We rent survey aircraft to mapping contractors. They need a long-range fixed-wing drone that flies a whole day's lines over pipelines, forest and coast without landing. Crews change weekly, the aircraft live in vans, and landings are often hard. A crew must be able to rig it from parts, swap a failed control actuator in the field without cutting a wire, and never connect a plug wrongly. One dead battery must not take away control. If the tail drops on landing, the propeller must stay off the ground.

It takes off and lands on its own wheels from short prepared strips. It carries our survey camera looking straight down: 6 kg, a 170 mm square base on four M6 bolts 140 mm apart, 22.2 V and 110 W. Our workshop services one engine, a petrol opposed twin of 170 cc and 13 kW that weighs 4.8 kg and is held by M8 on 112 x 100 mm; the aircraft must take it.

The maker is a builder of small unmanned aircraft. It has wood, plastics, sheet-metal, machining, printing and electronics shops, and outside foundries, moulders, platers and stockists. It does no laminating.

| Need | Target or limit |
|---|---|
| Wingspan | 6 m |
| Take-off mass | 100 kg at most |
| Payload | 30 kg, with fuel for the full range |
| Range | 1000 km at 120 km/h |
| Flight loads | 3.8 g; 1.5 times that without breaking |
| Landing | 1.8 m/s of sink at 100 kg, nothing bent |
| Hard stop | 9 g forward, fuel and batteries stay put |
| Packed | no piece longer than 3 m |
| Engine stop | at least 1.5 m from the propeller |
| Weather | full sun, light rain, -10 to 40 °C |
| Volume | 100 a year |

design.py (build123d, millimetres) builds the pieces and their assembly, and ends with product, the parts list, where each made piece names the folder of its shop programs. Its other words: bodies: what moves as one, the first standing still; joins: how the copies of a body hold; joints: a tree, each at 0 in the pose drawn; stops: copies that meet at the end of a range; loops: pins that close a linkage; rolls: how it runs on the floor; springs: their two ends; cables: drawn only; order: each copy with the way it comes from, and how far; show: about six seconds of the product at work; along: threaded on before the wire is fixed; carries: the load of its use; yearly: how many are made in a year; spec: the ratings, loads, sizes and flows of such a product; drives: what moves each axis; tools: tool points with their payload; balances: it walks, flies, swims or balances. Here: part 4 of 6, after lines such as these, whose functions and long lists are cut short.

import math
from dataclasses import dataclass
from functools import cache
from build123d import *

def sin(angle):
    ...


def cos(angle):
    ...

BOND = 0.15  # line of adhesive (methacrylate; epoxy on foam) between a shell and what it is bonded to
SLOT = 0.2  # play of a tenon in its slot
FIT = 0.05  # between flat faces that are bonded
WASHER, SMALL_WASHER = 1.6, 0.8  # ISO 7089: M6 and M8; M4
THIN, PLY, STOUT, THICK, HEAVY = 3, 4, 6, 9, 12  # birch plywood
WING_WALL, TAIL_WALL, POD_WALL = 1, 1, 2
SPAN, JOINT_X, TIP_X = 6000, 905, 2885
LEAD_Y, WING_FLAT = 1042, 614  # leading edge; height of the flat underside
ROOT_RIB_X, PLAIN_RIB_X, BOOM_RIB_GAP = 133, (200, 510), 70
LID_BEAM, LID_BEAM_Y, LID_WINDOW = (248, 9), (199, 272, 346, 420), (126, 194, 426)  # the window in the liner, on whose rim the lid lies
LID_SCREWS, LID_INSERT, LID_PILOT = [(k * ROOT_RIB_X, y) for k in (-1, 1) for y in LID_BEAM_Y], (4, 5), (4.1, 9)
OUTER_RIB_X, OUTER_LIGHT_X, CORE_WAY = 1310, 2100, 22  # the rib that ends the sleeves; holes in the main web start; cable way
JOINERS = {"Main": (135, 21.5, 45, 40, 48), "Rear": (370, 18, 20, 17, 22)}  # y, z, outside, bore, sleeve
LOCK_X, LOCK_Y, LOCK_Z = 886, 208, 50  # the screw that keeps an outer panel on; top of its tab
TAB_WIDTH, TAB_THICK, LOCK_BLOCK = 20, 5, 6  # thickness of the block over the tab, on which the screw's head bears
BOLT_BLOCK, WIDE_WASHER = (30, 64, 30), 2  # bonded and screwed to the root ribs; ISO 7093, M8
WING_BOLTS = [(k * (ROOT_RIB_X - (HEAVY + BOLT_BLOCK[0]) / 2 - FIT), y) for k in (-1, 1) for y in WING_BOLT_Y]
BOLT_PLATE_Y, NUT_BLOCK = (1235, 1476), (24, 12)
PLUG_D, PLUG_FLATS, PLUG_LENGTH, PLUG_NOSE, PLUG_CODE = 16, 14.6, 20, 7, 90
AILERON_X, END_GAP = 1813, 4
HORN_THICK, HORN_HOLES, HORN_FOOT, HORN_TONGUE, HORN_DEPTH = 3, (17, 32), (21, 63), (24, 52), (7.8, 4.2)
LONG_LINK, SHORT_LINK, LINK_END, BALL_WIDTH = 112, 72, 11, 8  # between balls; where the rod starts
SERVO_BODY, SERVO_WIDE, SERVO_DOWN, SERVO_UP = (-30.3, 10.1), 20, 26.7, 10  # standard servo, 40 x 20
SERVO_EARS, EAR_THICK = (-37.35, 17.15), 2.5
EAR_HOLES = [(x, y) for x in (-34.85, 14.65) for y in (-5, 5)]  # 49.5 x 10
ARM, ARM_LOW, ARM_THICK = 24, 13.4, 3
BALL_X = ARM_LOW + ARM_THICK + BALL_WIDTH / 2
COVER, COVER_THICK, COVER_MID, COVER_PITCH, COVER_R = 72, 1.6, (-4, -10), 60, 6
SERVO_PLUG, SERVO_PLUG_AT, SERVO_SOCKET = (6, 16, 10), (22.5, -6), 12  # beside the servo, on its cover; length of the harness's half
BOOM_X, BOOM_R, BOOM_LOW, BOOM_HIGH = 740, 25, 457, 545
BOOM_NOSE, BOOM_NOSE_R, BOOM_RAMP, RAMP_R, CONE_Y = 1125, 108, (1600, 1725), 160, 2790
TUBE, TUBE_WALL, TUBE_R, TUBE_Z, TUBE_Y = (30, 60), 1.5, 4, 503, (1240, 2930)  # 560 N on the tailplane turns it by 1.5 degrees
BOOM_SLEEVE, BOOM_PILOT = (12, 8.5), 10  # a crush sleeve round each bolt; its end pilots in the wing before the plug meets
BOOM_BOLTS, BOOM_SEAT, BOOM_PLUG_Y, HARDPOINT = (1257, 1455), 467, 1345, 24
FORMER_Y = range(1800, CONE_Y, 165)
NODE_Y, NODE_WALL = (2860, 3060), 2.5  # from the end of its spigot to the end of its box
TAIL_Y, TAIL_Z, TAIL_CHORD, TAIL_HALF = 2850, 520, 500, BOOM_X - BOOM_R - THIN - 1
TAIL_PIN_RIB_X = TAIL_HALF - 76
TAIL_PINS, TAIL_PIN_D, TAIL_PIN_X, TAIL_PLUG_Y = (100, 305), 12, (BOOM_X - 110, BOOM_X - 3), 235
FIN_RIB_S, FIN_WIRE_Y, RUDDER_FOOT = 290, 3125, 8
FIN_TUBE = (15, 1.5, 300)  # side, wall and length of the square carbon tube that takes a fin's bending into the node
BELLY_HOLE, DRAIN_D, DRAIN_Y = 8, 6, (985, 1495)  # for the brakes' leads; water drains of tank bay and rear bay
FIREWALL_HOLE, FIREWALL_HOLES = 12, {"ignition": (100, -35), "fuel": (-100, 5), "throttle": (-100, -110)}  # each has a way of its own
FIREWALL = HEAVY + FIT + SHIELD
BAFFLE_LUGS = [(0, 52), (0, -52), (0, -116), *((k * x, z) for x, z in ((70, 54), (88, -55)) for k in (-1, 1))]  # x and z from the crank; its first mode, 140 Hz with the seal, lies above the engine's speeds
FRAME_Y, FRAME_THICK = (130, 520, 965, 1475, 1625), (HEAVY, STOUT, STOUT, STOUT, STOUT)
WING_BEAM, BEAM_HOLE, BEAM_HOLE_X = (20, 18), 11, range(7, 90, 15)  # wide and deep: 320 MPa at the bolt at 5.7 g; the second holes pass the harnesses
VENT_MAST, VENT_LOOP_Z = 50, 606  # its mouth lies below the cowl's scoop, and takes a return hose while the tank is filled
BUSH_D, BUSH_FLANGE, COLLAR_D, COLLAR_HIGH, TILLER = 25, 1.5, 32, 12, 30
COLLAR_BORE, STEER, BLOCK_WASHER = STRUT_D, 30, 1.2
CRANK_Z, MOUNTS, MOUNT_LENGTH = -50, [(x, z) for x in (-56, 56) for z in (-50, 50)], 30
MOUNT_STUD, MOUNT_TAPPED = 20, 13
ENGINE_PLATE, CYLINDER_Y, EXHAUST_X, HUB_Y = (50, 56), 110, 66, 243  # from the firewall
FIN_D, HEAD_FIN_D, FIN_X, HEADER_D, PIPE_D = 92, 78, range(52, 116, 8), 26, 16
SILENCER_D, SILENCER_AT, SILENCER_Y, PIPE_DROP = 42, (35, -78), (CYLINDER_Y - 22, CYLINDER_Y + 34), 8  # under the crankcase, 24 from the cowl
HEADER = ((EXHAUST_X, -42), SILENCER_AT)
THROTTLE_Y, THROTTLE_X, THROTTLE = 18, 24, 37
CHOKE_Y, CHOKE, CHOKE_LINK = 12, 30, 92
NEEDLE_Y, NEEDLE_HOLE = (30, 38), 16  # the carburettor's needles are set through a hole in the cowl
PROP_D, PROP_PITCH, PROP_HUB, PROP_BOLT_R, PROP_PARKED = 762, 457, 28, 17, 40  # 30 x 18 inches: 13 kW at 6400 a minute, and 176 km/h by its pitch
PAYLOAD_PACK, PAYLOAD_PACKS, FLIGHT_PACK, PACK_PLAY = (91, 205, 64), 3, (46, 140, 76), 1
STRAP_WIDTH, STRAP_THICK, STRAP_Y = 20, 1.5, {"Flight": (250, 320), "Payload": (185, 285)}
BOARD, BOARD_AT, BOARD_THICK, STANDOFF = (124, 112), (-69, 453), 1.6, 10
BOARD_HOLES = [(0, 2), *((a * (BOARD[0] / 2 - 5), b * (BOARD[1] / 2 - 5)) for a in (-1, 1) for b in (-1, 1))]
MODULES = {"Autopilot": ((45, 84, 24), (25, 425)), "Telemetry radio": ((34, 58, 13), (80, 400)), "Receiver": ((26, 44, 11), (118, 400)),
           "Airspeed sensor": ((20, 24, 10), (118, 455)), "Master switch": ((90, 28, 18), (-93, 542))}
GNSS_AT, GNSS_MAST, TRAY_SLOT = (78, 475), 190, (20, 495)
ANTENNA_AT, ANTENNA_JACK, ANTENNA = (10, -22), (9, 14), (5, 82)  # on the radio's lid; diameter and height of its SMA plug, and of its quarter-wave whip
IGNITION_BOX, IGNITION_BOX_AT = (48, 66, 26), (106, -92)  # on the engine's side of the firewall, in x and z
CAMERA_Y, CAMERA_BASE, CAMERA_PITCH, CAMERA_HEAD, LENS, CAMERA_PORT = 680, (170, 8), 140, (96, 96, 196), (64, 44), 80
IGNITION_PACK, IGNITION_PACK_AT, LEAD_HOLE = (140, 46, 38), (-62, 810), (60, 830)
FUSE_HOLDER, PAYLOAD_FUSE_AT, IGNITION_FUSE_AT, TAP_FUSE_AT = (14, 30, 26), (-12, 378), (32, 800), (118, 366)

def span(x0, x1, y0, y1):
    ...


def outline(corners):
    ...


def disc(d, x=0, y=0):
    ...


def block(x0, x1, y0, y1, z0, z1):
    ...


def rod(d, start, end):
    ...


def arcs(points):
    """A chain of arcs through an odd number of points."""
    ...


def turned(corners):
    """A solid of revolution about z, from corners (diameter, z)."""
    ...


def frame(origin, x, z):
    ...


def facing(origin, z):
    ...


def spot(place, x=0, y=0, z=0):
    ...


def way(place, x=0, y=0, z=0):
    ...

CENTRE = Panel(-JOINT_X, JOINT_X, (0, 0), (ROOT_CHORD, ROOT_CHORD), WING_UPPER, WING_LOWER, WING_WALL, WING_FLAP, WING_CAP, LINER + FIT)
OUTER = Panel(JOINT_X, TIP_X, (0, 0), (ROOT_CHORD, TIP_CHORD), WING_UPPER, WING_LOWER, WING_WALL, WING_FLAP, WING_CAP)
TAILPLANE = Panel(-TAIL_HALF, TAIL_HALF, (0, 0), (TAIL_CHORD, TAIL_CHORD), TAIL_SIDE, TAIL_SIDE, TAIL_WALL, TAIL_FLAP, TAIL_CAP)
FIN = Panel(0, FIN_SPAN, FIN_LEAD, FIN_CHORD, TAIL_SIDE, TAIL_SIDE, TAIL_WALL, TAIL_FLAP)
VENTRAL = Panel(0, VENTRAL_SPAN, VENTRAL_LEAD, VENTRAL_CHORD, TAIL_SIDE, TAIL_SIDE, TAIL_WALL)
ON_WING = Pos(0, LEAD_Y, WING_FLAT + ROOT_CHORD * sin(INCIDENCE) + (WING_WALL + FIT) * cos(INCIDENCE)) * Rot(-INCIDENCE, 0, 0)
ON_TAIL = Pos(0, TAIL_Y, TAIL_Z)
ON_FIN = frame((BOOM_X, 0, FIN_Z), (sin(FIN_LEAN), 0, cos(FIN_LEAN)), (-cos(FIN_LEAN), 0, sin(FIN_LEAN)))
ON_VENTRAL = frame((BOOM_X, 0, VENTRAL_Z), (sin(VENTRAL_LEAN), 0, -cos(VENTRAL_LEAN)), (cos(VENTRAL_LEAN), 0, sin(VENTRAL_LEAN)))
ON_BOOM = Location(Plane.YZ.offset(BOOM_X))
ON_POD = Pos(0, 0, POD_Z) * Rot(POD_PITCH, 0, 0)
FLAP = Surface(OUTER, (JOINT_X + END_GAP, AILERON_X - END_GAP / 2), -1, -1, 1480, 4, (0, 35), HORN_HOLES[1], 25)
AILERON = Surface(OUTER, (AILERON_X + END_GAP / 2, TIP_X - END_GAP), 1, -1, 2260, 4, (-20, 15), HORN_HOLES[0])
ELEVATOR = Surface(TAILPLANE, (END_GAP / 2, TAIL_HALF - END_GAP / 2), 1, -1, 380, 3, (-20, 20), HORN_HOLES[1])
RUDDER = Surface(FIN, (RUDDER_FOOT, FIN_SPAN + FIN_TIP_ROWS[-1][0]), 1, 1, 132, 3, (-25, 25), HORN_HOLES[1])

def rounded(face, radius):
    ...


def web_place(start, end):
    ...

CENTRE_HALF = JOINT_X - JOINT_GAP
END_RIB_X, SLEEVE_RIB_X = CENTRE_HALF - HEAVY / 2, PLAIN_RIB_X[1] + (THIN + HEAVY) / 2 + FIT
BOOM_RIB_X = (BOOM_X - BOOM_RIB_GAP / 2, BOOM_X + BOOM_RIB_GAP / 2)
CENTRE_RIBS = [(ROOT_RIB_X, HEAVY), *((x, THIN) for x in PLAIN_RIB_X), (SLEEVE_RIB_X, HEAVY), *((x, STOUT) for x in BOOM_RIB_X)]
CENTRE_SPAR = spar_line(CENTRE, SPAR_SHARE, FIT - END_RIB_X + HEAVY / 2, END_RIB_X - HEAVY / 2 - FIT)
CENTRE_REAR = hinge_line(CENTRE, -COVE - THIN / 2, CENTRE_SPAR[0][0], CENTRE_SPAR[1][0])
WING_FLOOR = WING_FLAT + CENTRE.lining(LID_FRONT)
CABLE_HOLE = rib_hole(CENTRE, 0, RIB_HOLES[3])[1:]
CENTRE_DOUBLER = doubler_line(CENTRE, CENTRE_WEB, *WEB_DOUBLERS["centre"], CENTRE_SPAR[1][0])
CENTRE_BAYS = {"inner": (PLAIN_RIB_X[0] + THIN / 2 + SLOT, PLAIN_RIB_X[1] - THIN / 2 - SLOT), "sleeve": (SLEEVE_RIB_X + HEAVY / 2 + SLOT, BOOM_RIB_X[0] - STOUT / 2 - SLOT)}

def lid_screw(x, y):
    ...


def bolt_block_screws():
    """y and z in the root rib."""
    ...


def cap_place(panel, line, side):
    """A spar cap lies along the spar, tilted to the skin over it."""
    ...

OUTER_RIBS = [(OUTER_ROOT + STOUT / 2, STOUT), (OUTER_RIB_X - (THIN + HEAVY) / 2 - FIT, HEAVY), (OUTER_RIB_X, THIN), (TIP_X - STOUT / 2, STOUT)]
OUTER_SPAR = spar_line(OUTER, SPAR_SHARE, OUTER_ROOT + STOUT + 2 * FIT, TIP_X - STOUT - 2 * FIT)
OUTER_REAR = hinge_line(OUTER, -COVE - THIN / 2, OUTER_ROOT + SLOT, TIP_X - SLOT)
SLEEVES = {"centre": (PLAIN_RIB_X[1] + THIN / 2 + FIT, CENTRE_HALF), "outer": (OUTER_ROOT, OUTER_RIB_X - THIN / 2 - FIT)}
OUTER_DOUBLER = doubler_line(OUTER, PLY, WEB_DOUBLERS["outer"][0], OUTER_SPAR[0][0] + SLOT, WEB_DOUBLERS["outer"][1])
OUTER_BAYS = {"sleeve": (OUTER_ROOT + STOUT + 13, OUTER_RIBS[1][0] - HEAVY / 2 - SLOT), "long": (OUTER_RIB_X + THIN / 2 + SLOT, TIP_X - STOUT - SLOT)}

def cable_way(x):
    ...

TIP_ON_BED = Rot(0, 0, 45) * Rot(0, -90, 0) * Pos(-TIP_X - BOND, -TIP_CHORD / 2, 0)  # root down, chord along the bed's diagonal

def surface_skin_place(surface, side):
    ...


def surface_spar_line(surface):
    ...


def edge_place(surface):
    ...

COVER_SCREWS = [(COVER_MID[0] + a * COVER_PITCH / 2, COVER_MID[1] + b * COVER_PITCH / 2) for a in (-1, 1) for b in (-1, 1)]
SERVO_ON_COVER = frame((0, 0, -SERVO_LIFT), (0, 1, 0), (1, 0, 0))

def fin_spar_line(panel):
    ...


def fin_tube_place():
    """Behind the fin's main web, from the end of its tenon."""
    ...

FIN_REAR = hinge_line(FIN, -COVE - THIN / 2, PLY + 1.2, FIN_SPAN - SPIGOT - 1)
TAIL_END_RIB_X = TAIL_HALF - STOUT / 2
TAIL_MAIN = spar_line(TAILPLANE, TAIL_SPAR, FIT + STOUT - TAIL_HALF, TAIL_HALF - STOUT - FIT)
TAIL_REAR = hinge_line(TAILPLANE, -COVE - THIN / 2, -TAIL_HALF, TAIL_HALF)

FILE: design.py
# Power unit; y aft from the firewall along the crank
def make_engine():
    with BuildPart() as part:
        with BuildSketch(Plane.XZ.offset(-ENGINE_PLATE[1])):
            for x, z in MOUNTS[:2]:
                SlotCenterToCenter(2 * math.hypot(x, z), 22, rotation=math.degrees(math.atan2(z, x)))
            Circle(34)
        extrude(amount=ENGINE_PLATE[1] - ENGINE_PLATE[0])
        for x, z in MOUNTS:
            add(rod(18, (x, MOUNT_LENGTH, z), (x, ENGINE_PLATE[0], z)))
            add(rod(8, (x, 0, z), (x, ENGINE_PLATE[1], z)), mode=Mode.SUBTRACT)  # M8
        add(rod(30, (0, 8, 0), (0, ENGINE_PLATE[0], 0)))  # carburettor
        add(Pos(0, 26, 0) * turned([(0, 0), (22, 0), (22, 32), (40, 34), (40, 66), (0, 66)]))  # its air filter, in the cowl's cold air
        add([rod(4, (0, y, 0), (-24, y, 0)) for y in NEEDLE_Y])
        for x, z in BAFFLE_LUGS:
            add(block(x - 5, x + 5, CYLINDER_Y - 12, CYLINDER_Y, math.copysign(26, z), z + math.copysign(5, z)))
        add(Rot(-90, 0, 0) * turned([(0, ENGINE_PLATE[1]), (62, ENGINE_PLATE[1]), (78, 75), (78, 145), (46, 175), (40, HUB_Y - 22), (0, HUB_Y - 22)]))  # crankcase
        barrel = [(0, 30), (58, 30), (58, 52)]
        for x in FIN_X:
            d = HEAD_FIN_D if x == FIN_X[-1] else FIN_D
            barrel += [(d, x), (d, x + 2), (56, x + 2), (56, x + 8)]
        barrel += [(56, 120), (22, 124), (22, 140), (0, 140)]  # head, plug and its cap
        for k in (-1, 1):
            add(facing((0, CYLINDER_Y, 0), (k, 0, 0)) * turned(barrel))
            (port, low), (x, z) = HEADER
            add(block(k * (port - 13), k * (port + 13), CYLINDER_Y - 18, CYLINDER_Y + 18, low - 2, -20))  # exhaust port, header, silencer and tail pipe
            add(rod(HEADER_D, (k * port, CYLINDER_Y, low), (k * x, CYLINDER_Y, z)))
            add(rod(SILENCER_D, *((k * x, y, z) for y in SILENCER_Y)))
            add(rod(PIPE_D, *((k * x, y, z - PIPE_DROP) for y in (CYLINDER_Y, HUB_Y - 12))))
        add([rod(4, (x, CYLINDER_Y, z), (x, CYLINDER_Y - 10, z)) for x, z in BAFFLE_LUGS], mode=Mode.SUBTRACT)  # M4
        add(rod(20.1, (0, HUB_Y - 70, 0), (0, HUB_Y, 0)), mode=Mode.SUBTRACT)
        add([rod(5.1, (0, THROTTLE_Y, 0), (30, THROTTLE_Y, 0)), rod(5.1, (0, CHOKE_Y, 0), (0, CHOKE_Y, -30))], mode=Mode.SUBTRACT)
    return part.part


PROP_BOLTS = [(PROP_BOLT_R * cos(a), PROP_BOLT_R * sin(a)) for a in range(0, 360, 60)]


def make_crankshaft():
    with BuildPart() as part:
        add(turned([(0, -69.9), (20, -69.9), (20, -21.5), (48, -21.5), (48, 0), (10, 0), (10, PROP_HUB + 5), (0, PROP_HUB + 5)]))
        for x, y in PROP_BOLTS:
            add(rod(5, (x, y, 0), (x, y, -16)), mode=Mode.SUBTRACT)  # M5
    return part.part


def make_throttle_lever():
    top = THROTTLE_X - BALL_WIDTH / 2
    with BuildPart() as part:
        add(rod(5, (0, 0, 0.1), (0, 0, top)))
        with BuildSketch(Plane.XY.offset(top)):
            with Locations((0, ARM / 2)):
                SlotCenterToCenter(ARM, 8, rotation=90)
            add(disc(3, 0, ARM), mode=Mode.SUBTRACT)  # M3
        extrude(amount=-ARM_THICK)
    return part.part


def make_choke_lever():
    return make_throttle_lever()


def make_propeller():
    """z points aft; turning the positive way, the blades lead with their forward edge and drive the air aft."""
    sections = []
    for share, chord, thick in ((0.04, 44, 22), (0.16, 48, 17), (0.35, 62, 11), (0.6, 60, 7), (0.85, 43, 4), (0.96, 28, 2.6), (1, 12, 1.5)):
        r = share * PROP_D / 2
        twist = min(math.degrees(math.atan(PROP_PITCH / (2 * math.pi * r))), 4 + share * 110)
        blade = Wire([*arcs([(-chord / 2, 0), (0, thick * 0.4), (chord / 2, 0)]), *arcs([(chord / 2, 0), (0, -thick * 0.6), (-chord / 2, 0)])])
        sections.append(Plane.YZ.offset(r) * Pos(0, PROP_HUB / 2) * Rot(0, 0, -twist) * blade)
    with BuildPart() as part:
        add(rod(56, (0, 0, 0), (0, 0, PROP_HUB)))
        with PolarLocations(0, 2):
            add(Solid.make_loft(sections, True))
        for x, y, d in [(0, 0, 10.1), *((x, y, 5.3) for x, y in PROP_BOLTS)]:
            add(rod(d, (x, y, -5), (x, y, 2 * PROP_HUB)), mode=Mode.SUBTRACT)
    return part.part


def make_propeller_washer():
    with BuildPart() as part:
        with BuildSketch():
            Circle(25)
            add([disc(10.3), *(disc(5.5, *at) for at in PROP_BOLTS)], mode=Mode.SUBTRACT)
        extrude(amount=PLY / 2, both=True)
    return part.part


def make_engine_mount():
    with BuildPart() as part:
        add(rod(30, (0, 0, 0), (0, 0, MOUNT_LENGTH)))
        add(rod(8, (0, 0, MOUNT_LENGTH), (0, 0, MOUNT_LENGTH + MOUNT_STUD)))  # M8
        add(rod(8, (0, 0, 0), (0, 0, MOUNT_TAPPED)), mode=Mode.SUBTRACT)  # M8
    return part.part


# Equipment
def case(size, radius):
    with BuildPart() as part:
        Box(*size, align=(Align.CENTER, Align.CENTER, Align.MIN))
        fillet(part.edges().filter_by(Axis.Z), radius)
    return part.part


def make_flight_battery():
    return case(FLIGHT_PACK, 3)


def make_payload_battery():
    return case(PAYLOAD_PACK, 3)


def strap(size):
    with BuildPart() as part:
        with BuildSketch(Plane.XZ):
            add(rounded(span(-size[0] / 2 - STRAP_THICK, size[0] / 2 + STRAP_THICK, -PLY - STRAP_THICK, size[2] + STRAP_THICK), STRAP_THICK))
            add(span(-size[0] / 2, size[0] / 2, -PLY, size[2]), mode=Mode.SUBTRACT)
        extrude(amount=STRAP_WIDTH / 2, both=True)
    return part.part


def make_flight_strap():
    return strap(FLIGHT_PACK)


def make_payload_strap():
    return strap((*PAYLOAD_PACK[:2], PAYLOAD_PACKS * PAYLOAD_PACK[2]))


def make_autopilot():
    return case(MODULES["Autopilot"][0], 4)


def make_telemetry_radio():
    size, (jack, high), (whip, length) = MODULES["Telemetry radio"][0], ANTENNA_JACK, ANTENNA
    with BuildPart() as part:
        add(case(size, 2))
        add(Pos(*ANTENNA_AT, size[2]) * turned([(0, 0), (jack, 0), (jack, high), (whip, high), (whip, high + length), (0, high + length)]))
    return part.part


def make_receiver():
    return case(MODULES["Receiver"][0], 2)


def make_airspeed_sensor():
    return case(MODULES["Airspeed sensor"][0], 2)


def make_master_switch():
    return case(MODULES["Master switch"][0], 3)


def make_satellite_receiver():
    with BuildPart() as part:
        add(turned([(0, 0), (34, 0), (34, 4), (6, 10), (6, GNSS_MAST), (60, GNSS_MAST), (60, GNSS_MAST + 11), (50, GNSS_MAST + 16), (0, GNSS_MAST + 16)]))
    return part.part


def make_ignition_box():
    return case(IGNITION_BOX, 4)


def make_ignition_battery():
    return case(IGNITION_PACK, 3)


def make_survey_camera():
    """On its gyro mount, with the lens below the base."""
    (side, thick), high = CAMERA_BASE, CAMERA_HEAD[2]
    with BuildPart() as part:
        with BuildSketch():
            RectangleRounded(side, side, 15)
            with GridLocations(CAMERA_PITCH, CAMERA_PITCH, 2, 2):
                Circle(4.2, mode=Mode.SUBTRACT)
        extrude(amount=thick)
        add(turned([(0, thick), (side - 6, thick), (side - 6, high / 2), (side - 26, high / 2 + 16), (0, high / 2 + 16)]))
        add(case(CAMERA_HEAD, 10))
        add(turned([(0, 0), (LENS[0], 0), (LENS[0], -LENS[1]), (LENS[0] - 6, -LENS[1]), (LENS[0] - 6, 5 - LENS[1]), (0, 5 - LENS[1])]))
    return part.part


def make_payload_fuse():
    return case(FUSE_HOLDER, 2)


def make_ignition_fuse():
    return case(FUSE_HOLDER, 2)


def make_tap_fuse():
    return case(FUSE_HOLDER, 2)


def grommet(hole, bore, wall):
    """z runs out of the wall, from its outer face."""
    with BuildPart() as part:
        add(turned([(bore, 1.5), (hole + 4, 1.5), (hole + 4, 0), (hole + 0.3, 0), (hole + 0.3, -wall), (hole + 1.1, -wall), (hole - 1, -wall - 2), (bore, -wall - 2)]))
    return part.part


def make_belly_grommet():
    return grommet(BELLY_HOLE, 3.5, POD_WALL)


def make_harness_bush():
    return grommet(BEAM_HOLE, BEAM_HOLE - 3, WING_BEAM[0])


def make_firewall_grommet():
    return grommet(FIREWALL_HOLE, FIREWALL_HOLE - 3, FIREWALL)


def fuel_valve(outside, barbs=(0,)):
    """Through the sump's floor on an M12 x 0.75 bush; outside: the corners beyond it."""
    with BuildPart() as part:
        add(turned([(0, -22), (18, -22), (18, 0), (12, 0), (12, 8), *outside]))
        add([Pos(0, y, 0) * turned([(0, -32), (4, -32), (5, -22), (0, -22)]) for y in barbs])
    return part.part


def make_vent_mast():
    return fuel_valve([(6, 8), (6, VENT_MAST), (3.5, VENT_MAST), (3.5, 3), (0, 3)])


def make_filler_valve():
    return fuel_valve([(7, 8), (7, 3), (0, 3)])


def make_fuel_cock():
    with BuildPart() as part:
        add(fuel_valve([(5, 8), (5, 10), (0, 10)], (-5, 5)))
        add(block(-5.5, 5.5, -1.5, 1.5, 10, 22))  # handle
    return part.part


def make_power_board():
    with BuildPart() as part:
        with BuildSketch():
            Rectangle(*BOARD)
            with Locations(*BOARD_HOLES):
                Circle(1.6, mode=Mode.SUBTRACT)
        extrude(amount=BOARD_THICK)
    return part.part


def make_stop_switch():
    with BuildPart() as part:
        add(block(-9, 9, -7, 7, -22, 0))
        add(turned([(0, 0), (12, 0), (12, 9), (3.5, 9), (5, 24), (0, 25)]))  # M12 x 0.75 bush, lever
    return part.part


def make_pitot_probe():
    with BuildPart() as part:
        add(turned([(0, -10), (8, -10), (8, 0.1), (18, 0.1), (18, 2), (7, 4), (7, 46), (0, 46)]))
        add(rod(6, (0, -8, 42), (0, 90, 42)))
    return part.part


# Standard parts
def cap_screw(d, length):
    head, key = {3: (5.5, 2.5), 4: (7, 3), 5: (8.5, 4), 6: (10, 5), 8: (13, 6)}[d]
    with BuildPart() as part:
        add(turned([(0, -length), (0.8 * d, -length), (d, 0.1 * d - length), (d, 0), (head, 0), (head, 0.9 * d), (head - 0.2 * d, d), (0, d)]))
        with BuildSketch(Plane.XY.offset(d)):
            RegularPolygon(key / 2, 6, major_radius=False)
        extrude(amount=-0.55 * d, mode=Mode.SUBTRACT)
    return part.part


def button_screw(d, length):
    head, high, key = {3: (5.7, 1.65, 2), 4: (7.6, 2.2, 2.5), 5: (9.5, 2.75, 3), 6: (10.5, 3.3, 4)}[d]
    with BuildPart() as part:
        add(turned([(0, -length), (0.8 * d, -length), (d, 0.1 * d - length), (d, 0), (head, 0), (head, 0.15 * high), (0.85 * head, 0.55 * high), (0.5 * head, high), (0, high)]))
        with BuildSketch(Plane.XY.offset(high)):
            RegularPolygon(key / 2, 6, major_radius=False)
        extrude(amount=-0.6 * high, mode=Mode.SUBTRACT)
    return part.part


def tapping_screw(d, length):
    head, high = 1.9 * d, 0.83 * d
    with BuildPart() as part:
        add(turned([(0, -length), (0.2 * d, -length), (d, 0.8 * d - length), (d, 0), (head, 0), (head, 0.58 * high), (0.66 * head, high), (0, high)]))
        with Locations((0, 0, high)), PolarLocations(0, 2, 0, 180):
            Box(d, 0.22 * d, high, mode=Mode.SUBTRACT)
    return part.part


def nut(d, flats, high, collar=0):
    with BuildPart() as part:
        with BuildSketch():
            RegularPolygon(flats / 2, 6, major_radius=False)
        extrude(amount=high)
        add(turned([(0, 0), (flats, 0), (1.2 * flats, 0.08 * flats), (1.2 * flats, high - 0.08 * flats), (flats, high), (0, high)]), mode=Mode.INTERSECT)
        if collar:
            add(turned([(0, high), (0.94 * flats, high), (0.8 * flats, collar), (0, collar)]))
        add(rod(d, (0, 0, 0), (0, 0, 2 * high)), mode=Mode.SUBTRACT)
    return part.part


def washer(bore, outside, thickness):
    with BuildPart() as part:
        add(turned([(bore, 0), (outside, 0), (outside, thickness), (bore, thickness)]))
    return part.part


def tee_nut(d, high, flange, thickness, barrel):
    with BuildPart() as part:  # without its four prongs
        add(turned([(d, thickness), (flange, thickness), (flange, 0), (barrel, 0), (barrel, thickness - high), (d, thickness - high)]))
    return part.part


def plain_pin(d, length):
    with BuildPart() as part:
        add(turned([(0, 0), (0.8 * d, 0), (d, 0.1 * d), (d, length - 0.1 * d), (0.8 * d, length), (0, length)]))
    return part.part


def threaded_rod(length):
    with BuildPart() as part:
        add(rod(3, (0, 0, 0), (0, 0, -length)))
    return part.part


def make_insert():
    with BuildPart() as part:
        add(turned([(4, 0), (5, 0), (5, -6), (4, -6)]))
    return part.part


def make_lid_insert():
    with BuildPart() as part:
        add(turned([(3, 0), (LID_INSERT[0], 0), (LID_INSERT[0], -LID_INSERT[1]), (3, -LID_INSERT[1])]))
    return part.part


def make_clip():
    with BuildPart() as part:
        with BuildSketch():
            Circle(5.5)
            add([disc(5), outline([(0, -2.05), (2.4, -2.05), (6, -3.1), (6, 3.1), (2.4, 2.05), (0, 2.05)])], mode=Mode.SUBTRACT)
        extrude(amount=0.7)
    return part.part


def make_mount_screw():
    return tapping_screw(2.9, 19)


def make_door_screw():
    return cap_screw(6, 16)


def make_servo_screw():
    return tapping_screw(2.9, 13)


def make_cover_screw():
    return tapping_screw(2.2, 9.5)


def make_link_screw():
    return cap_screw(3, 12)


def make_caliper_screw():
    return cap_screw(4, 10)


def make_wheel_bolt():
    return cap_screw(4, 55)


def make_block_screw():
    return cap_screw(5, 20)


def make_lock_screw():
    return cap_screw(5, 20)


def make_propeller_bolt():
    return cap_screw(5, 45)


def make_nose_axle():
    return cap_screw(6, 55)


def make_camera_bolt():
    return cap_screw(6, 16)


def make_gear_bolt():
    return cap_screw(6, 80)


def make_bolt_m8():
    return cap_screw(8, 25)


def make_wing_bolt():
    return cap_screw(8, 50)


def make_boom_bolt():
    return cap_screw(8, 180)


def make_board_screw():
    return button_screw(3, 6)


def make_standoff_screw():
    return button_screw(3, 8)


def make_plate_screw():
    return button_screw(3, 10)


def make_cowl_screw():
    return button_screw(4, 8)


def make_latch_screw():
    return button_screw(4, 10)


def make_tail_screw():
    return button_screw(5, 40)


def make_beam_screw():
    return button_screw(6, 16)


def make_hanger_bolt():
    return button_screw(4, 14)


def make_rib_screw():
    return tapping_screw(4.8, 38)


def make_nut_m3():
    return nut(3, 5.5, 2.4, 3.9)


def make_nut_m4():
    return nut(4, 7, 3.2, 5)


def make_disc_nut():
    return nut(4, 7, 3.2, 4.2)


def make_nut_m6():
    return nut(6, 10, 5.2, 7)


def make_nut_m10():
    return nut(10, 16, 8.4, 11.4)


def make_nut_m12():
    return nut(12, 18, 10.8, 14.4)


def make_switch_nut():
    return nut(12, 14, 2.5)


def make_standoff():
    return nut(3, 5.5, STANDOFF)


def make_washer_m4():
    return washer(4.3, 9, SMALL_WASHER)


def make_washer_m6():
    return washer(6.4, 12, WASHER)


def make_washer_m8():
    return washer(8.4, 16, WASHER)


def make_wide_washer_m5():
    return washer(5.3, 15, BLOCK_WASHER)


def make_wide_washer_m8():
    return washer(8.4, 24, WIDE_WASHER)


def make_tee_nut_m6():
    return tee_nut(6, 9, 19, 1.3, 8)


def make_door_nut():
    return tee_nut(6, 7, 19, 1.3, 8)


def make_cross_pin():
    """A spring pin, 4.5 free, as it sits in its hole; without its slit"""
    with BuildPart() as part:
        add(turned([(2.4, 0), (3.4, 0), (4.04, 0.7), (4.04, COLLAR_D - 0.7), (3.4, COLLAR_D), (2.4, COLLAR_D)]))
    return part.part


def make_bracket_dowel():
    return plain_pin(5, 12)


def make_hatch_stud():
    return cap_screw(6, 16)


def make_long_pushrod():
    return threaded_rod(LONG_LINK - 2 * LINK_END)


def make_short_pushrod():
    return threaded_rod(SHORT_LINK - 2 * LINK_END)

def make_choke_pushrod():
    return threaded_rod(CHOKE_LINK - 2 * LINK_END)


# Where each copy stands, what it moves with, what it is joined to, and in which order it goes in
PLACES, BODIES, JOINS, JOINTS, LOOPS, DRIVES, CABLES = {}, {"airframe": []}, [], [], [], [], []
SIDES = {1: "left", -1: "right"}
OUT, AFT, UP = Vector(1, 0, 0), Vector(0, 1, 0), Vector(0, 0, 1)
WING_UP, POD_UP, POD_AFT = way(ON_WING, z=1), way(ON_POD, z=1), way(ON_POD, y=1)
OVER = Rot(0, 180, 0)
SERVO_STALL, SERVO_STEADY, SERVO_SPEED = 4.5, 1.5, 460  # N m, N m, degrees a second


def flipped(place, flat):
    """The place on the right side for a piece that is symmetric about its own plane across the axis `flat`."""
    x, z = (Vector(-v.X, v.Y, v.Z) * (-1 if flat == name else 1) for v, name in ((way(place, x=1), "X"), (way(place, z=1), "Z")))
    return frame((-place.position.X, place.position.Y, place.position.Z), x, z)


def across_span(x, y=0, z=0):
    return frame((x, y, z), AFT, OUT)


def upright(y, x=0, z=0):
    return frame((x, y, z), OUT, -AFT)


def listed(things):
    return list(things) if isinstance(things, (list, tuple)) else [things]


class Bench:
    """A sub-assembly and its steps. Places are given for the left side; hand -1 builds the right one."""

    def __init__(self, name, hand=1):
        self.name, self.hand, self.steps = name, hand, []

    def sub(self, name):
        return Bench(f"{self.name} {name}", self.hand)

    def xyz(self, v):
        return [round(self.hand * v.X, 4), round(v.Y, 4), round(v.Z, 4)]

    def copy(self, name, place, body="airframe", flat="Z", **joins):
        stem, _, end = name.rpartition(" ")
        if self.hand < 0 and end in SIDES.values():
            name, flat = f"{stem} {'left' if end == 'right' else 'right'}", "X"
        PLACES.setdefault(name, []).append(place if self.hand > 0 else flipped(place, flat))
        copy = f"{name}-{len(PLACES[name])}"
        BODIES.setdefault(body, []).append(copy)
        JOINS.extend([copy, other, kind] for kind, others in joins.items() for other in listed(others))
        return copy

    def step(self, copies, come=None, travel=80, down=0):
        """down: how far the copies are first lowered into the pod."""
        move = {"path": [self.xyz(come.normalized() * travel), self.xyz(UP * down)]} if down else {"from": self.xyz(come.normalized()), "travel": travel} if come else {}
        self.steps.append({"put": listed(copies)} | move)

    def put(self, name, places, come=None, travel=80, down=0, **more):
        copies = [self.copy(name, place, **more) for place in listed(places)]
        self.step(copies, come, travel, down)
        return copies if isinstance(places, list) else copies[0]

    def drive_in(self, name, places, travel, **more):
        """Screws, pins, nuts and washers, which come along their own axis."""
        return self.put(name, places, way(listed(places)[0], z=1), travel, flat="X", **more)

    def fit(self, other, come=None, travel=80):
        self.steps.append({"group": other.name, "steps": other.steps})
        self.step("@" + other.name, come, travel)

    def axis(self, place):
        """The z axis of a place, as an axis of turning."""
        return {"at": self.xyz(place.position), "axis": self.xyz(way(place, z=self.hand))}

    def hinge(self, body, on, place, limits=None, **more):
        JOINTS.append({"name": body, "type": "hinge", "on": on, "moves": body} | self.axis(place) | ({"range": list(limits)} if limits else {}) | more)

    def cable(self, d, points, finish="black rubber"):
        points = [Vector(p) for p in points]
        runs = [b - a for a, b in zip(points, points[1:])]
        ways = [runs[0], *(a + b for a, b in zip(runs, runs[1:])), runs[-1]]
        CABLES.append({"d": d, "finish": finish, "through": [["airframe", self.xyz(p), self.xyz(w.normalized())] for p, w in zip(points, ways)]})


def fit_servo(bench, name, cover, lean=0, inward=False):
    """A servo on its cover, screwed to a frame. Gives the case and arm, and the place of the arm's ball."""
    group, servo = bench.sub(f"{name} servo"), cover * SERVO_ON_COVER
    arm = servo * Rot(0, 0, 180 * inward - lean)
    seat = group.put("Steering servo mount" if name == "steering" else "Rudder servo cover left" if "rudder" in name else "Servo cover left", cover)
    unit = [group.copy("Servo case", servo, flat="Y"), group.copy("Servo arm", arm, f"{name} arm", "X")]
    group.step(unit, way(cover, z=-1), 45)
    group.drive_in("Servo screw", [servo * Pos(x, y, EAR_THICK) for x, y in EAR_HOLES], 30)
    if name != "steering":  # whose own lead reaches the board
        mating, servo_end = cover * Pos(*SERVO_PLUG_AT, 0), SERVO_PLUG_AT[1] - SERVO_PLUG[1]
        kind = "Choke" if name == "choke" else "Servo"
        plug = group.put(f"{kind} plug", mating, way(cover, z=-1), 30, flat="X", glue=seat)  # on foam tape, which peels off
        group.put(f"{kind} socket", mating, way(cover, y=1), 10, flat="X", press=plug)  # held by its latch
        bench.cable(2.5, [spot(cover, *at) for at in ((-20, SERVO_BODY[0], -13), (-18, -39, -14), (-6, -44, -15), (10, -42, -15), (20, -32, -9), (SERVO_PLUG_AT[0], servo_end, -5))])
    bench.fit(group, way(cover, z=-1 if inward else 1), 30)
    if name == "steering":
        bench.drive_in("Mount screw", [cover * Pos(x, y, COVER_THICK + FRAME_THICK[0]) for x, y in COVER_SCREWS], 22)
    else:
        bench.drive_in("Cover screw", [cover * Pos(x, y) * (OVER if inward else Pos(0, 0, COVER_THICK)) for x, y in COVER_SCREWS], 12)
    bench.hinge(f"{name} arm", "airframe", servo)  # the arm swings less than 60 degrees each way, as far as its link takes it
    return unit, arm * Pos(0, ARM, BALL_X)


def fit_link(bench, name, unit, ball, horn, far, pushrod, length, ratio):
    """The pushrod from a servo's ball to the point far on a horn of the body name. Its threads are locked with adhesive."""
    group, normal, along = bench.sub(f"{name} link"), way(ball, z=1), (far - ball.position).normalized()
    ends, stem = [frame(ball.position, along, normal), frame(far, -along, normal)], []
    for end, body in zip(ends, (f"{name} arm", name)):
        socket = group.copy("Link socket", end, f"{name} link", glue=stem)
        group.step([socket, group.copy("Link ball", end, body, "X")], along if body == name else None, 15)
        if body != name:
            stem = group.drive_in(pushrod, facing((far + ball.position) / 2 + along * length / 2, along), 15, body=f"{name} link", glue=socket)
    bench.fit(group, normal, 120 if name == "steering" else 12)
    for end, body, lever in zip(ends, (f"{name} arm", name), (unit[1], horn)):
        bench.drive_in("Link screw", end * Pos(0, 0, BALL_WIDTH / 2), 120 if name == "steering" else 14, body=body, glue=lever)
    bench.hinge(f"{name} link", f"{name} arm", ends[0])
    LOOPS.append({"between": [f"{name} link", name]} | bench.axis(ends[1]))
    DRIVES.append({"joint": name, "by": unit, "rated": round(SERVO_STEADY * ratio, 1), "peak": round(SERVO_STALL * ratio, 1), "speed": round(SERVO_SPEED / ratio)})


def fit_servo_frame(bench, on, surface, shell):
    bench.put("Servo frame", on * surface.cover() * Pos(0, 0, -THICK / 2), way(on, z=-surface.driven), glue=shell)


def servo_lead(cover):
    """The last points of a harness: a loop round the servo, with slack for its cover to come out, and the socket."""
    x, y = SERVO_PLUG_AT[0], SERVO_PLUG_AT[1] + SERVO_SOCKET
    return [spot(cover, *at) for at in ((-41, -40, -13), (-42, -10, -13), (-37, 20, -13), (-18, 29, -13), (6, 29, -13), (x - 3, y + 13, -12), (x, y, -5))]

def fit_surface(bench, on, surface, kind, rib_name, skin_names, shell, rear_web):
    """Builds a control surface, hangs it on its hinges, and fits its servo and pushrod. shell: the skin that takes the hinges."""
    panel, name, linkage = surface.panel, f"{SIDES[bench.hand]} {kind.lower()}", on * surface.linkage()
    group, inward = bench.sub(kind.lower()), way(on, z=-surface.hinged)
    aft, pins = way(on, y=1, z=-surface.hinged * panel.section(surface.hinged)[4]), [on * surface.axis(x) for x in surface.stations()]
    gusset, middle = f"{kind if panel is OUTER else 'Tail'} hinge", -(BALL_WIDTH + HORN_THICK) / 2
    skin_at = lambda side: (f"{kind} {skin_names[side < 0]} skin", on * surface_skin_place(surface, side))
    blocks = bench.put(f"{gusset} block", pins, aft, 40, flat="X", glue=rear_web)
    first, leaves = group.put(*skin_at(surface.hinged), body=name), []
    for place, block_ in zip(pins, blocks):
        leaves.append(group.copy("Hinge moving leaf", place, name, "X", glue=first))
        group.step([leaves[-1], group.copy("Hinge fixed leaf", place, flat="X", glue=[shell, block_])], inward, 30)
    spar = group.put(f"{kind} spar", on * web_place(*surface_spar_line(surface)), inward, 30, body=name, glue=first)
    for place, leaf in zip(pins, leaves):
        group.put(f"{gusset} wedge", place, inward, 30, body=name, flat="X", glue=[spar, leaf])
    ribs = group.put(rib_name, [on * across_span(x, panel.at(x, 1)) for x in (surface.ends[0] + 3, surface.ends[1] - 3)], inward, 30, body=name, glue=first)
    beside = [on * panel.flat(surface.station, surface.driven) * across_span(middle + k * ((HORN_THICK + STOUT) / 2 + FIT)) for k in (-1, 1)]
    cheeks = group.put(f"{'Wing' if panel is OUTER else kind} horn rib", beside, inward, 30, body=name, glue=[first, spar])
    edge = group.put(f"{kind} edge strip", on * edge_place(surface), inward, 30, body=name, flat="X", glue=first)
    group.put(*skin_at(-surface.hinged), inward, 30, body=name, glue=[spar, edge, *ribs, *cheeks])
    horn = group.put("Horn", linkage * across_span(middle), way(linkage, z=1), 20, body=name, glue=cheeks)
    bench.fit(group, aft, 60)
    pivot = spot(linkage.inverse() * on * surface.axis(surface.station))
    bench.hinge(name, "airframe", linkage * across_span(*pivot), surface.travel)
    unit, ball = fit_servo(bench, name, on * surface.cover(), surface.bias)
    fit_link(bench, name, unit, ball, horn, spot(linkage, z=surface.horn), "Long pushrod", LONG_LINK - 2 * LINK_END, (surface.horn - pivot.Z) / ARM)


def fit_sleeves(bench, part, ribs):
    for size, (y, z, *_) in JOINERS.items():
        bench.put(f"{size} {part} sleeve", ON_WING * across_span(sum(SLEEVES[part]) / 2, y, z), OUT if part == "centre" else -OUT, 420, glue=ribs)


WING_PLUG = ON_WING * across_span(CENTRE_HALF, *CABLE_HOLE)
BOOM_PLUG = frame((BOOM_X, BOOM_PLUG_Y, WING_FLAT), OUT, -UP)
TAIL_PLUG = frame((TAIL_HALF + 1, TAIL_Y + TAIL_PLUG_Y, TAIL_Z), AFT, -OUT)
HARNESS_PLUG = ON_WING * frame((ROOT_RIB_X - HEAVY / 2, *CABLE_HOLE), AFT, -OUT)
LOCK = ON_WING * Pos(LOCK_X, LOCK_Y, LOCK_Z)


def both_hands(bench):
    """Two benches that add their steps to the same sub-assembly."""
    for hand in SIDES:
        side = Bench(f"{bench.name} {SIDES[hand]}", hand)
        side.steps = bench.steps
        yield side


def centre_wing():
    wing = Bench("centre wing")
    lower = wing.put("Centre lower skin", ON_WING)
    floor = wing.put("Lower liner", ON_WING, WING_UP, glue=lower)
    spar = wing.put("Centre spar cap", ON_WING * cap_place(CENTRE, CENTRE_SPAR, -1), WING_UP, glue=floor)
    spar = wing.put("Centre main web", ON_WING * web_place(*CENTRE_SPAR), WING_UP, glue=spar)
    lined = [wing.put("Centre rear web", ON_WING * web_place(*CENTRE_REAR), WING_UP, glue=floor)]
    bare, roots = [wing.put("Centre edge core", ON_WING, WING_UP, glue=lower)], {}
    for side in both_hands(wing):
        doubler = side.put("Centre web doubler", ON_WING * web_place(*CENTRE_DOUBLER), WING_UP, glue=spar)
        root, middle = side.sub("root rib"), WING_FLOOR + BOLT_BLOCK[2] / 2
        ribs = [root.put("Root rib", ON_WING * across_span(ROOT_RIB_X), glue=[floor, spar])]
        root.put("Bolt block", [Pos(x, y, middle) for x, y in WING_BOLTS if x > 0], -OUT, 20, glue=[floor, ribs[0]])
        root.drive_in("Rib screw", [ON_WING * across_span(ROOT_RIB_X + HEAVY / 2, *at) for at in bolt_block_screws()], 45)
        side.fit(root, WING_UP)
        names = ("Centre rib", "Sleeve stop rib", "Sleeve rib", "Boom rib", "Boom rib")
        ribs += [side.put(name, ON_WING * across_span(x), WING_UP, glue=[floor, spar]) for name, (x, _) in zip(names, CENTRE_RIBS[1:])]
        lined += ribs
        ribs.append(side.put("Centre end rib", ON_WING * across_span(END_RIB_X), OUT, 30, glue=[lower, spar, doubler]))
        bare += ribs[1:]
        for y in LID_BEAM_Y:
            side.drive_in("Lid insert", ON_WING * lid_screw(ROOT_RIB_X, y) * Pos(0, 0, -CENTRE.lining(y) - FIT), 15, glue=ribs[0])
        plate = side.put("Boom plate", Pos(BOOM_X, 0, WING_FLOOR + HEAVY / 2), WING_UP, glue=[floor, *ribs[4:6]])
        side.put("Boom nut", [Pos(BOOM_X, y, WING_FLOOR + HEAVY + NUT_BLOCK[1] / 2) for y in BOOM_BOLTS], WING_UP, glue=[plate, *ribs[4:6]])
        for bay, ends in CENTRE_BAYS.items():
            bare.append(side.put(f"Centre {bay} nose core", ON_WING * Pos(sum(ends) / 2, 0, 0), WING_UP, flat="X", glue=lower))
            lined.append(side.put(f"Centre {bay} rear core", ON_WING * Pos(sum(ends) / 2, 0, 0), WING_UP, flat="X", glue=floor))
        fit_sleeves(side, "centre", ribs[3:])
        side.put("Lock block", LOCK * Pos(0, 0, SLOT + LOCK_BLOCK / 2), WING_UP, glue=ribs[-1])
        side.drive_in("Panel socket", WING_PLUG, 30, glue=ribs[-1])
        side.drive_in("Panel socket", BOOM_PLUG, 30, glue=plate)
        roots[side.hand] = side.drive_in("Panel socket" if side.hand > 0 else "Coded socket", HARNESS_PLUG, 30, glue=ribs[0])
        y, z = CABLE_HOLE
        out = lambda x, dy=0, dz=0: spot(ON_WING, x, y + dy, z + dz)
        for dz, end in ((3, [*(out(x, dz=2) for x in BOOM_RIB_X), out(850), spot(WING_PLUG, z=-PLUG_LENGTH)]),
                        (-3, [out(BOOM_RIB_X[0] - 25, 4, 2), out(BOOM_RIB_X[0] + 10, 6, 8), spot(BOOM_PLUG, -8, 0, -PLUG_LENGTH - 16), spot(BOOM_PLUG, z=-PLUG_LENGTH)])):
            side.cable(5, [spot(HARNESS_PLUG, 0, -dz, -PLUG_LENGTH), *(out(x, dz=dz) for x in PLAIN_RIB_X), *end])
    lined.append(wing.put("Centre spar cap", ON_WING * cap_place(CENTRE, CENTRE_SPAR, 1), WING_UP, glue=spar))
    roof = wing.put("Upper liner", ON_WING, WING_UP, glue=lined)
    wing.put("Centre upper skin", ON_WING, WING_UP, glue=[roof, lower, *bare])
    return wing, roots


def outer_wing(hand):
    wing = Bench(f"{SIDES[hand]} wing", hand)
    lower = wing.put("Outer lower skin left", ON_WING)
    lower_cap = wing.put("Outer spar cap", ON_WING * cap_place(OUTER, OUTER_SPAR, -1), WING_UP, glue=lower)
    spar = wing.put("Outer main web", ON_WING * web_place(*OUTER_SPAR), WING_UP, glue=lower_cap)
    doubler = wing.put("Outer web doubler", ON_WING * web_place(*OUTER_DOUBLER), WING_UP, glue=spar)
    rear = wing.put("Outer rear web", ON_WING * web_place(*OUTER_REAR), WING_UP, glue=lower)
    ribs = [wing.put(f"Outer rib {letter}", ON_WING * across_span(x), -OUT if letter == "a" else WING_UP, glue=[lower, spar, rear] + [doubler] * (letter == "a")) for letter, (x, _) in zip("abcg", OUTER_RIBS)]
    wing.put("Lock tab", LOCK * Pos(0, 0, -TAB_THICK / 2), OUT, 45, glue=ribs[0])
    wing.drive_in("Panel plug", WING_PLUG, 40, glue=ribs[0])
    for surface in (FLAP, AILERON):
        fit_servo_frame(wing, ON_WING, surface, lower)
    cores = [wing.put(f"Outer {bay} {part} core left", ON_WING, WING_UP, glue=lower) for bay in OUTER_BAYS for part in ("nose", "rear")]
    fit_sleeves(wing, "outer", ribs[:2])
    upper_cap = wing.put("Outer spar cap", ON_WING * cap_place(OUTER, OUTER_SPAR, 1), WING_UP, glue=spar)
    upper = wing.put("Outer upper skin left", ON_WING, WING_UP, glue=[upper_cap, lower, rear, *ribs, *cores])
    wing.put("Tip spigot", ON_WING * across_span(TIP_X + FIT + PLY / 2), OUT, 20, glue=ribs[-1])
    wing.put("Wing tip left", ON_WING * TIP_ON_BED.inverse(), OUT, 30, glue=[upper, lower, ribs[-1]])
    fit_surface(wing, ON_WING, FLAP, "Flap", "Wing surface rib", ("upper", "lower"), lower, rear)
    fit_surface(wing, ON_WING, AILERON, "Aileron", "Wing surface rib", ("upper", "lower"), upper, rear)
    for surface, dy in ((FLAP, -3), (AILERON, 3)):
        stations = (JOINT_X + 60, OUTER_RIB_X, *(FLAP.station, AILERON_X, OUTER_LIGHT_X) * (surface is AILERON), surface.station - 50)
        wing.cable(4, [spot(WING_PLUG, dy, 0, PLUG_LENGTH), *(spot(ON_WING, *(cable_way(x) + AFT * dy)) for x in stations),
                       *(spot(ON_WING * surface.cover(), *at) for at in ((20, -58, -22), (-24, -58, -16))), *servo_lead(ON_WING * surface.cover())])
    return wing


def fin_frame(bench, on, panel, kind, shell):
    line = fin_spar_line(panel)
    spar = bench.put(f"{kind} main web" if panel.flap else f"{kind} web", on * web_place(*line), way(on, z=-1), 50, glue=shell)
    return [spar, bench.put(f"{kind} root rib", on * across_span(BOND + PLY / 2), way(on * web_place(*line), x=-1), 70, glue=[shell, spar])]


def boom(hand):
    """A boom with its tail cone, fin, rudder and ventral fin."""
    whole = Bench(f"{SIDES[hand]} boom", hand)
    spine = whole.put("Boom tube", Pos(BOOM_X, 0, 0), flat="X")
    formers = [whole.put("Boom former", upright(y, BOOM_X), -AFT, y - TUBE_Y[0] + 10, glue=spine) for y in FORMER_Y[::-1]]
    points = [whole.put("Hardpoint", upright(y, BOOM_X), -AFT, y - TUBE_Y[0] + 20, glue=spine) for y in BOOM_BOLTS[::-1]]
    for y, point in zip(BOOM_BOLTS[::-1], points):
        whole.put("Boom sleeve", Pos(BOOM_X, y, (BOOM_SEAT + WING_FLAT + BOOM_PILOT) / 2), -UP, 170, flat="X", glue=[point, spine])
    joint = whole.put("Cone former", upright(CONE_Y, BOOM_X), AFT, TUBE_Y[1] - CONE_Y + 20, glue=spine)
    node = whole.put("Tail node left", Pos(BOOM_X, 0, 0), AFT, 100, glue=spine)
    plate = whole.put("Boom plug plate", Pos(BOOM_X, 0, WING_FLAT - 1 - STOUT / 2), UP, 20, glue=points)
    whole.drive_in("Panel plug", BOOM_PLUG, 30, glue=plate)
    half = whole.put("Boom half left", ON_BOOM, OUT, 40, glue=[*formers, *points, joint])
    whole.put("Boom half right", ON_BOOM * OVER, -OUT, 40, glue=[*formers, *points, joint, half])
    outer_half = whole.put("Cone outer half left", ON_BOOM, OUT, 40, glue=[node, joint])
    half = whole.put("Cone inner half left", ON_BOOM, -OUT, 40, glue=[node, joint, outer_half])
    stub = whole.put("Tail stub", across_span(BOOM_X - BOOM_R - THIN / 2 - FIT, TAIL_Y, TAIL_Z), -OUT, 20, glue=half)
    whole.drive_in("Panel socket", TAIL_PLUG, 30, glue=stub)

    fin, outward = whole.sub("fin"), way(ON_FIN, z=-1)
    inner = fin.put("Fin inner skin left", ON_FIN, glue=half)
    fit_servo_frame(fin, ON_FIN, RUDDER, inner)
    inside = fin_frame(fin, ON_FIN, FIN, "Fin", inner)
    JOINS.extend([piece, node, "glue"] for piece in inside)
    fin.put("Fin tube", ON_FIN * fin_tube_place(), way(ON_FIN * fin_tube_place(), x=-1), FIN_TUBE[2], flat="Y", glue=[node, *inside])
    inside += [fin.put(name, ON_FIN * place, outward, 50, glue=inner)
               for name, place in (("Fin rear web", web_place(*FIN_REAR)), ("Fin rib", across_span(FIN_RIB_S)), ("Fin tip", Pos(0, 0, 0)), ("Fin nose core", Pos(0, 0, 0)))]
    fin.put("Fin outer skin left", ON_FIN, outward, 50, glue=[inner, outer_half, *inside])
    whole.fit(fin, way(ON_FIN * web_place(*fin_spar_line(FIN)), x=1), 90)
    fit_surface(whole, ON_FIN, RUDDER, "Rudder", "Rudder rib", ("inner", "outer"), inner, inside[2])

    keel = whole.sub("ventral fin")
    outer = keel.put("Ventral skin left", ON_VENTRAL, glue=outer_half)
    inside = [*fin_frame(keel, ON_VENTRAL, VENTRAL, "Ventral", outer), keel.put("Skid", ON_VENTRAL, way(ON_VENTRAL, z=-1), 50, glue=outer)]
    JOINS.extend([piece, node, "glue"] for piece in inside[:2])
    keel.put("Ventral skin right", ON_VENTRAL * OVER, way(ON_VENTRAL, z=-1), 50, glue=[outer, half, *inside])
    whole.fit(keel, way(ON_VENTRAL * web_place(*fin_spar_line(VENTRAL)), x=1), 110)

    low = TUBE_Z - 14
    ends = ([(BOOM_X - 5, NODE_Y[1] + 8, low + 12), (BOOM_X - 3, TAIL_Y + TAIL_PLUG_Y - 6, TAIL_Z - 6), spot(TAIL_PLUG, z=-PLUG_LENGTH)],
            [(BOOM_X - 8, FIN_WIRE_Y - 30, low + 6), (BOOM_X - 7, FIN_WIRE_Y, TAIL_Z + 15), spot(ON_FIN, PLY, FIN_WIRE_Y), spot(ON_FIN, 60, FIN_WIRE_Y + 70), spot(ON_FIN * RUDDER.cover(), -66, -54, -15), *servo_lead(ON_FIN * RUDDER.cover())])
    for k, end in zip((1, -1), ends):
        whole.cable(4, [spot(BOOM_PLUG, 2.5 * k, 0, PLUG_LENGTH), (BOOM_X + 2.5 * k, BOOM_PLUG_Y, TUBE_Z + TUBE[1] / 2), (BOOM_X + 6 * k, BOOM_PLUG_Y + 25, TUBE_Z),
                        *((BOOM_X + 9.5 * k, BOOM_BOLTS[1] + dy, low) for dy in (-30, 30)), *((BOOM_X - 5, y, low + 2.5 * k) for y in (BOOM_RAMP[1], NODE_Y[0], NODE_Y[1] - 15)), *end])
    return whole


def tailplane():
    tail = Bench("tailplane")
    lower = tail.put("Tailplane lower skin", ON_TAIL)
    lower_cap = tail.put("Tailplane spar cap", ON_TAIL * cap_place(TAILPLANE, TAIL_MAIN, -1), UP, 50, glue=lower)
    spar = tail.put("Tailplane main web", ON_TAIL * web_place(*TAIL_MAIN), UP, 50, glue=lower_cap)
    inside = [tail.put("Tailplane rear web", ON_TAIL * web_place(*TAIL_REAR), UP, 50, glue=lower)]
    for side in both_hands(tail):
        ribs = side.put("Tailplane rib", [ON_TAIL * across_span(TAIL_PIN_RIB_X)], UP, 50, glue=[lower, spar])
        ribs.append(side.put("Tailplane end rib", ON_TAIL * across_span(TAIL_END_RIB_X), UP, 50, glue=[lower, spar]))
        side.drive_in("Tail pin", [ON_TAIL * across_span(TAIL_PIN_X[1], y) for y in TAIL_PINS], 120, glue=ribs)
        side.drive_in("Panel plug", TAIL_PLUG, 35, glue=ribs[1])
        fit_servo_frame(side, ON_TAIL, ELEVATOR, lower)
        side.cable(4, [spot(TAIL_PLUG, z=PLUG_LENGTH), spot(ON_TAIL, TAIL_PIN_RIB_X - 20, TAIL_PLUG_Y), spot(ON_TAIL, ELEVATOR.station + 78, TAIL_PLUG_Y), *servo_lead(ON_TAIL * ELEVATOR.cover())])
        inside += ribs
    inside += [tail.put(f"Tailplane {part} core", ON_TAIL, UP, 50, glue=lower) for part in ("nose", "rear")]
    inside.append(tail.put("Tailplane spar cap", ON_TAIL * cap_place(TAILPLANE, TAIL_MAIN, 1), UP, 50, glue=spar))
    upper = tail.put("Tailplane upper skin", ON_TAIL, UP, 50, glue=[lower, *inside])
    for side in both_hands(tail):
        fit_surface(side, ON_TAIL, ELEVATOR, "Elevator", "Elevator rib", ("upper", "lower"), upper, inside[0])
    return tail


def tail_unit():
    unit = Bench("tail unit")
    unit.fit(tailplane())
    for side in both_hands(unit):
        side.fit(boom(side.hand), OUT, 60)
        side.drive_in("Tail screw", [across_span(BOOM_X + BOOM_R, TAIL_Y + y, TAIL_Z) for y in TAIL_PINS], 45)
    return unit
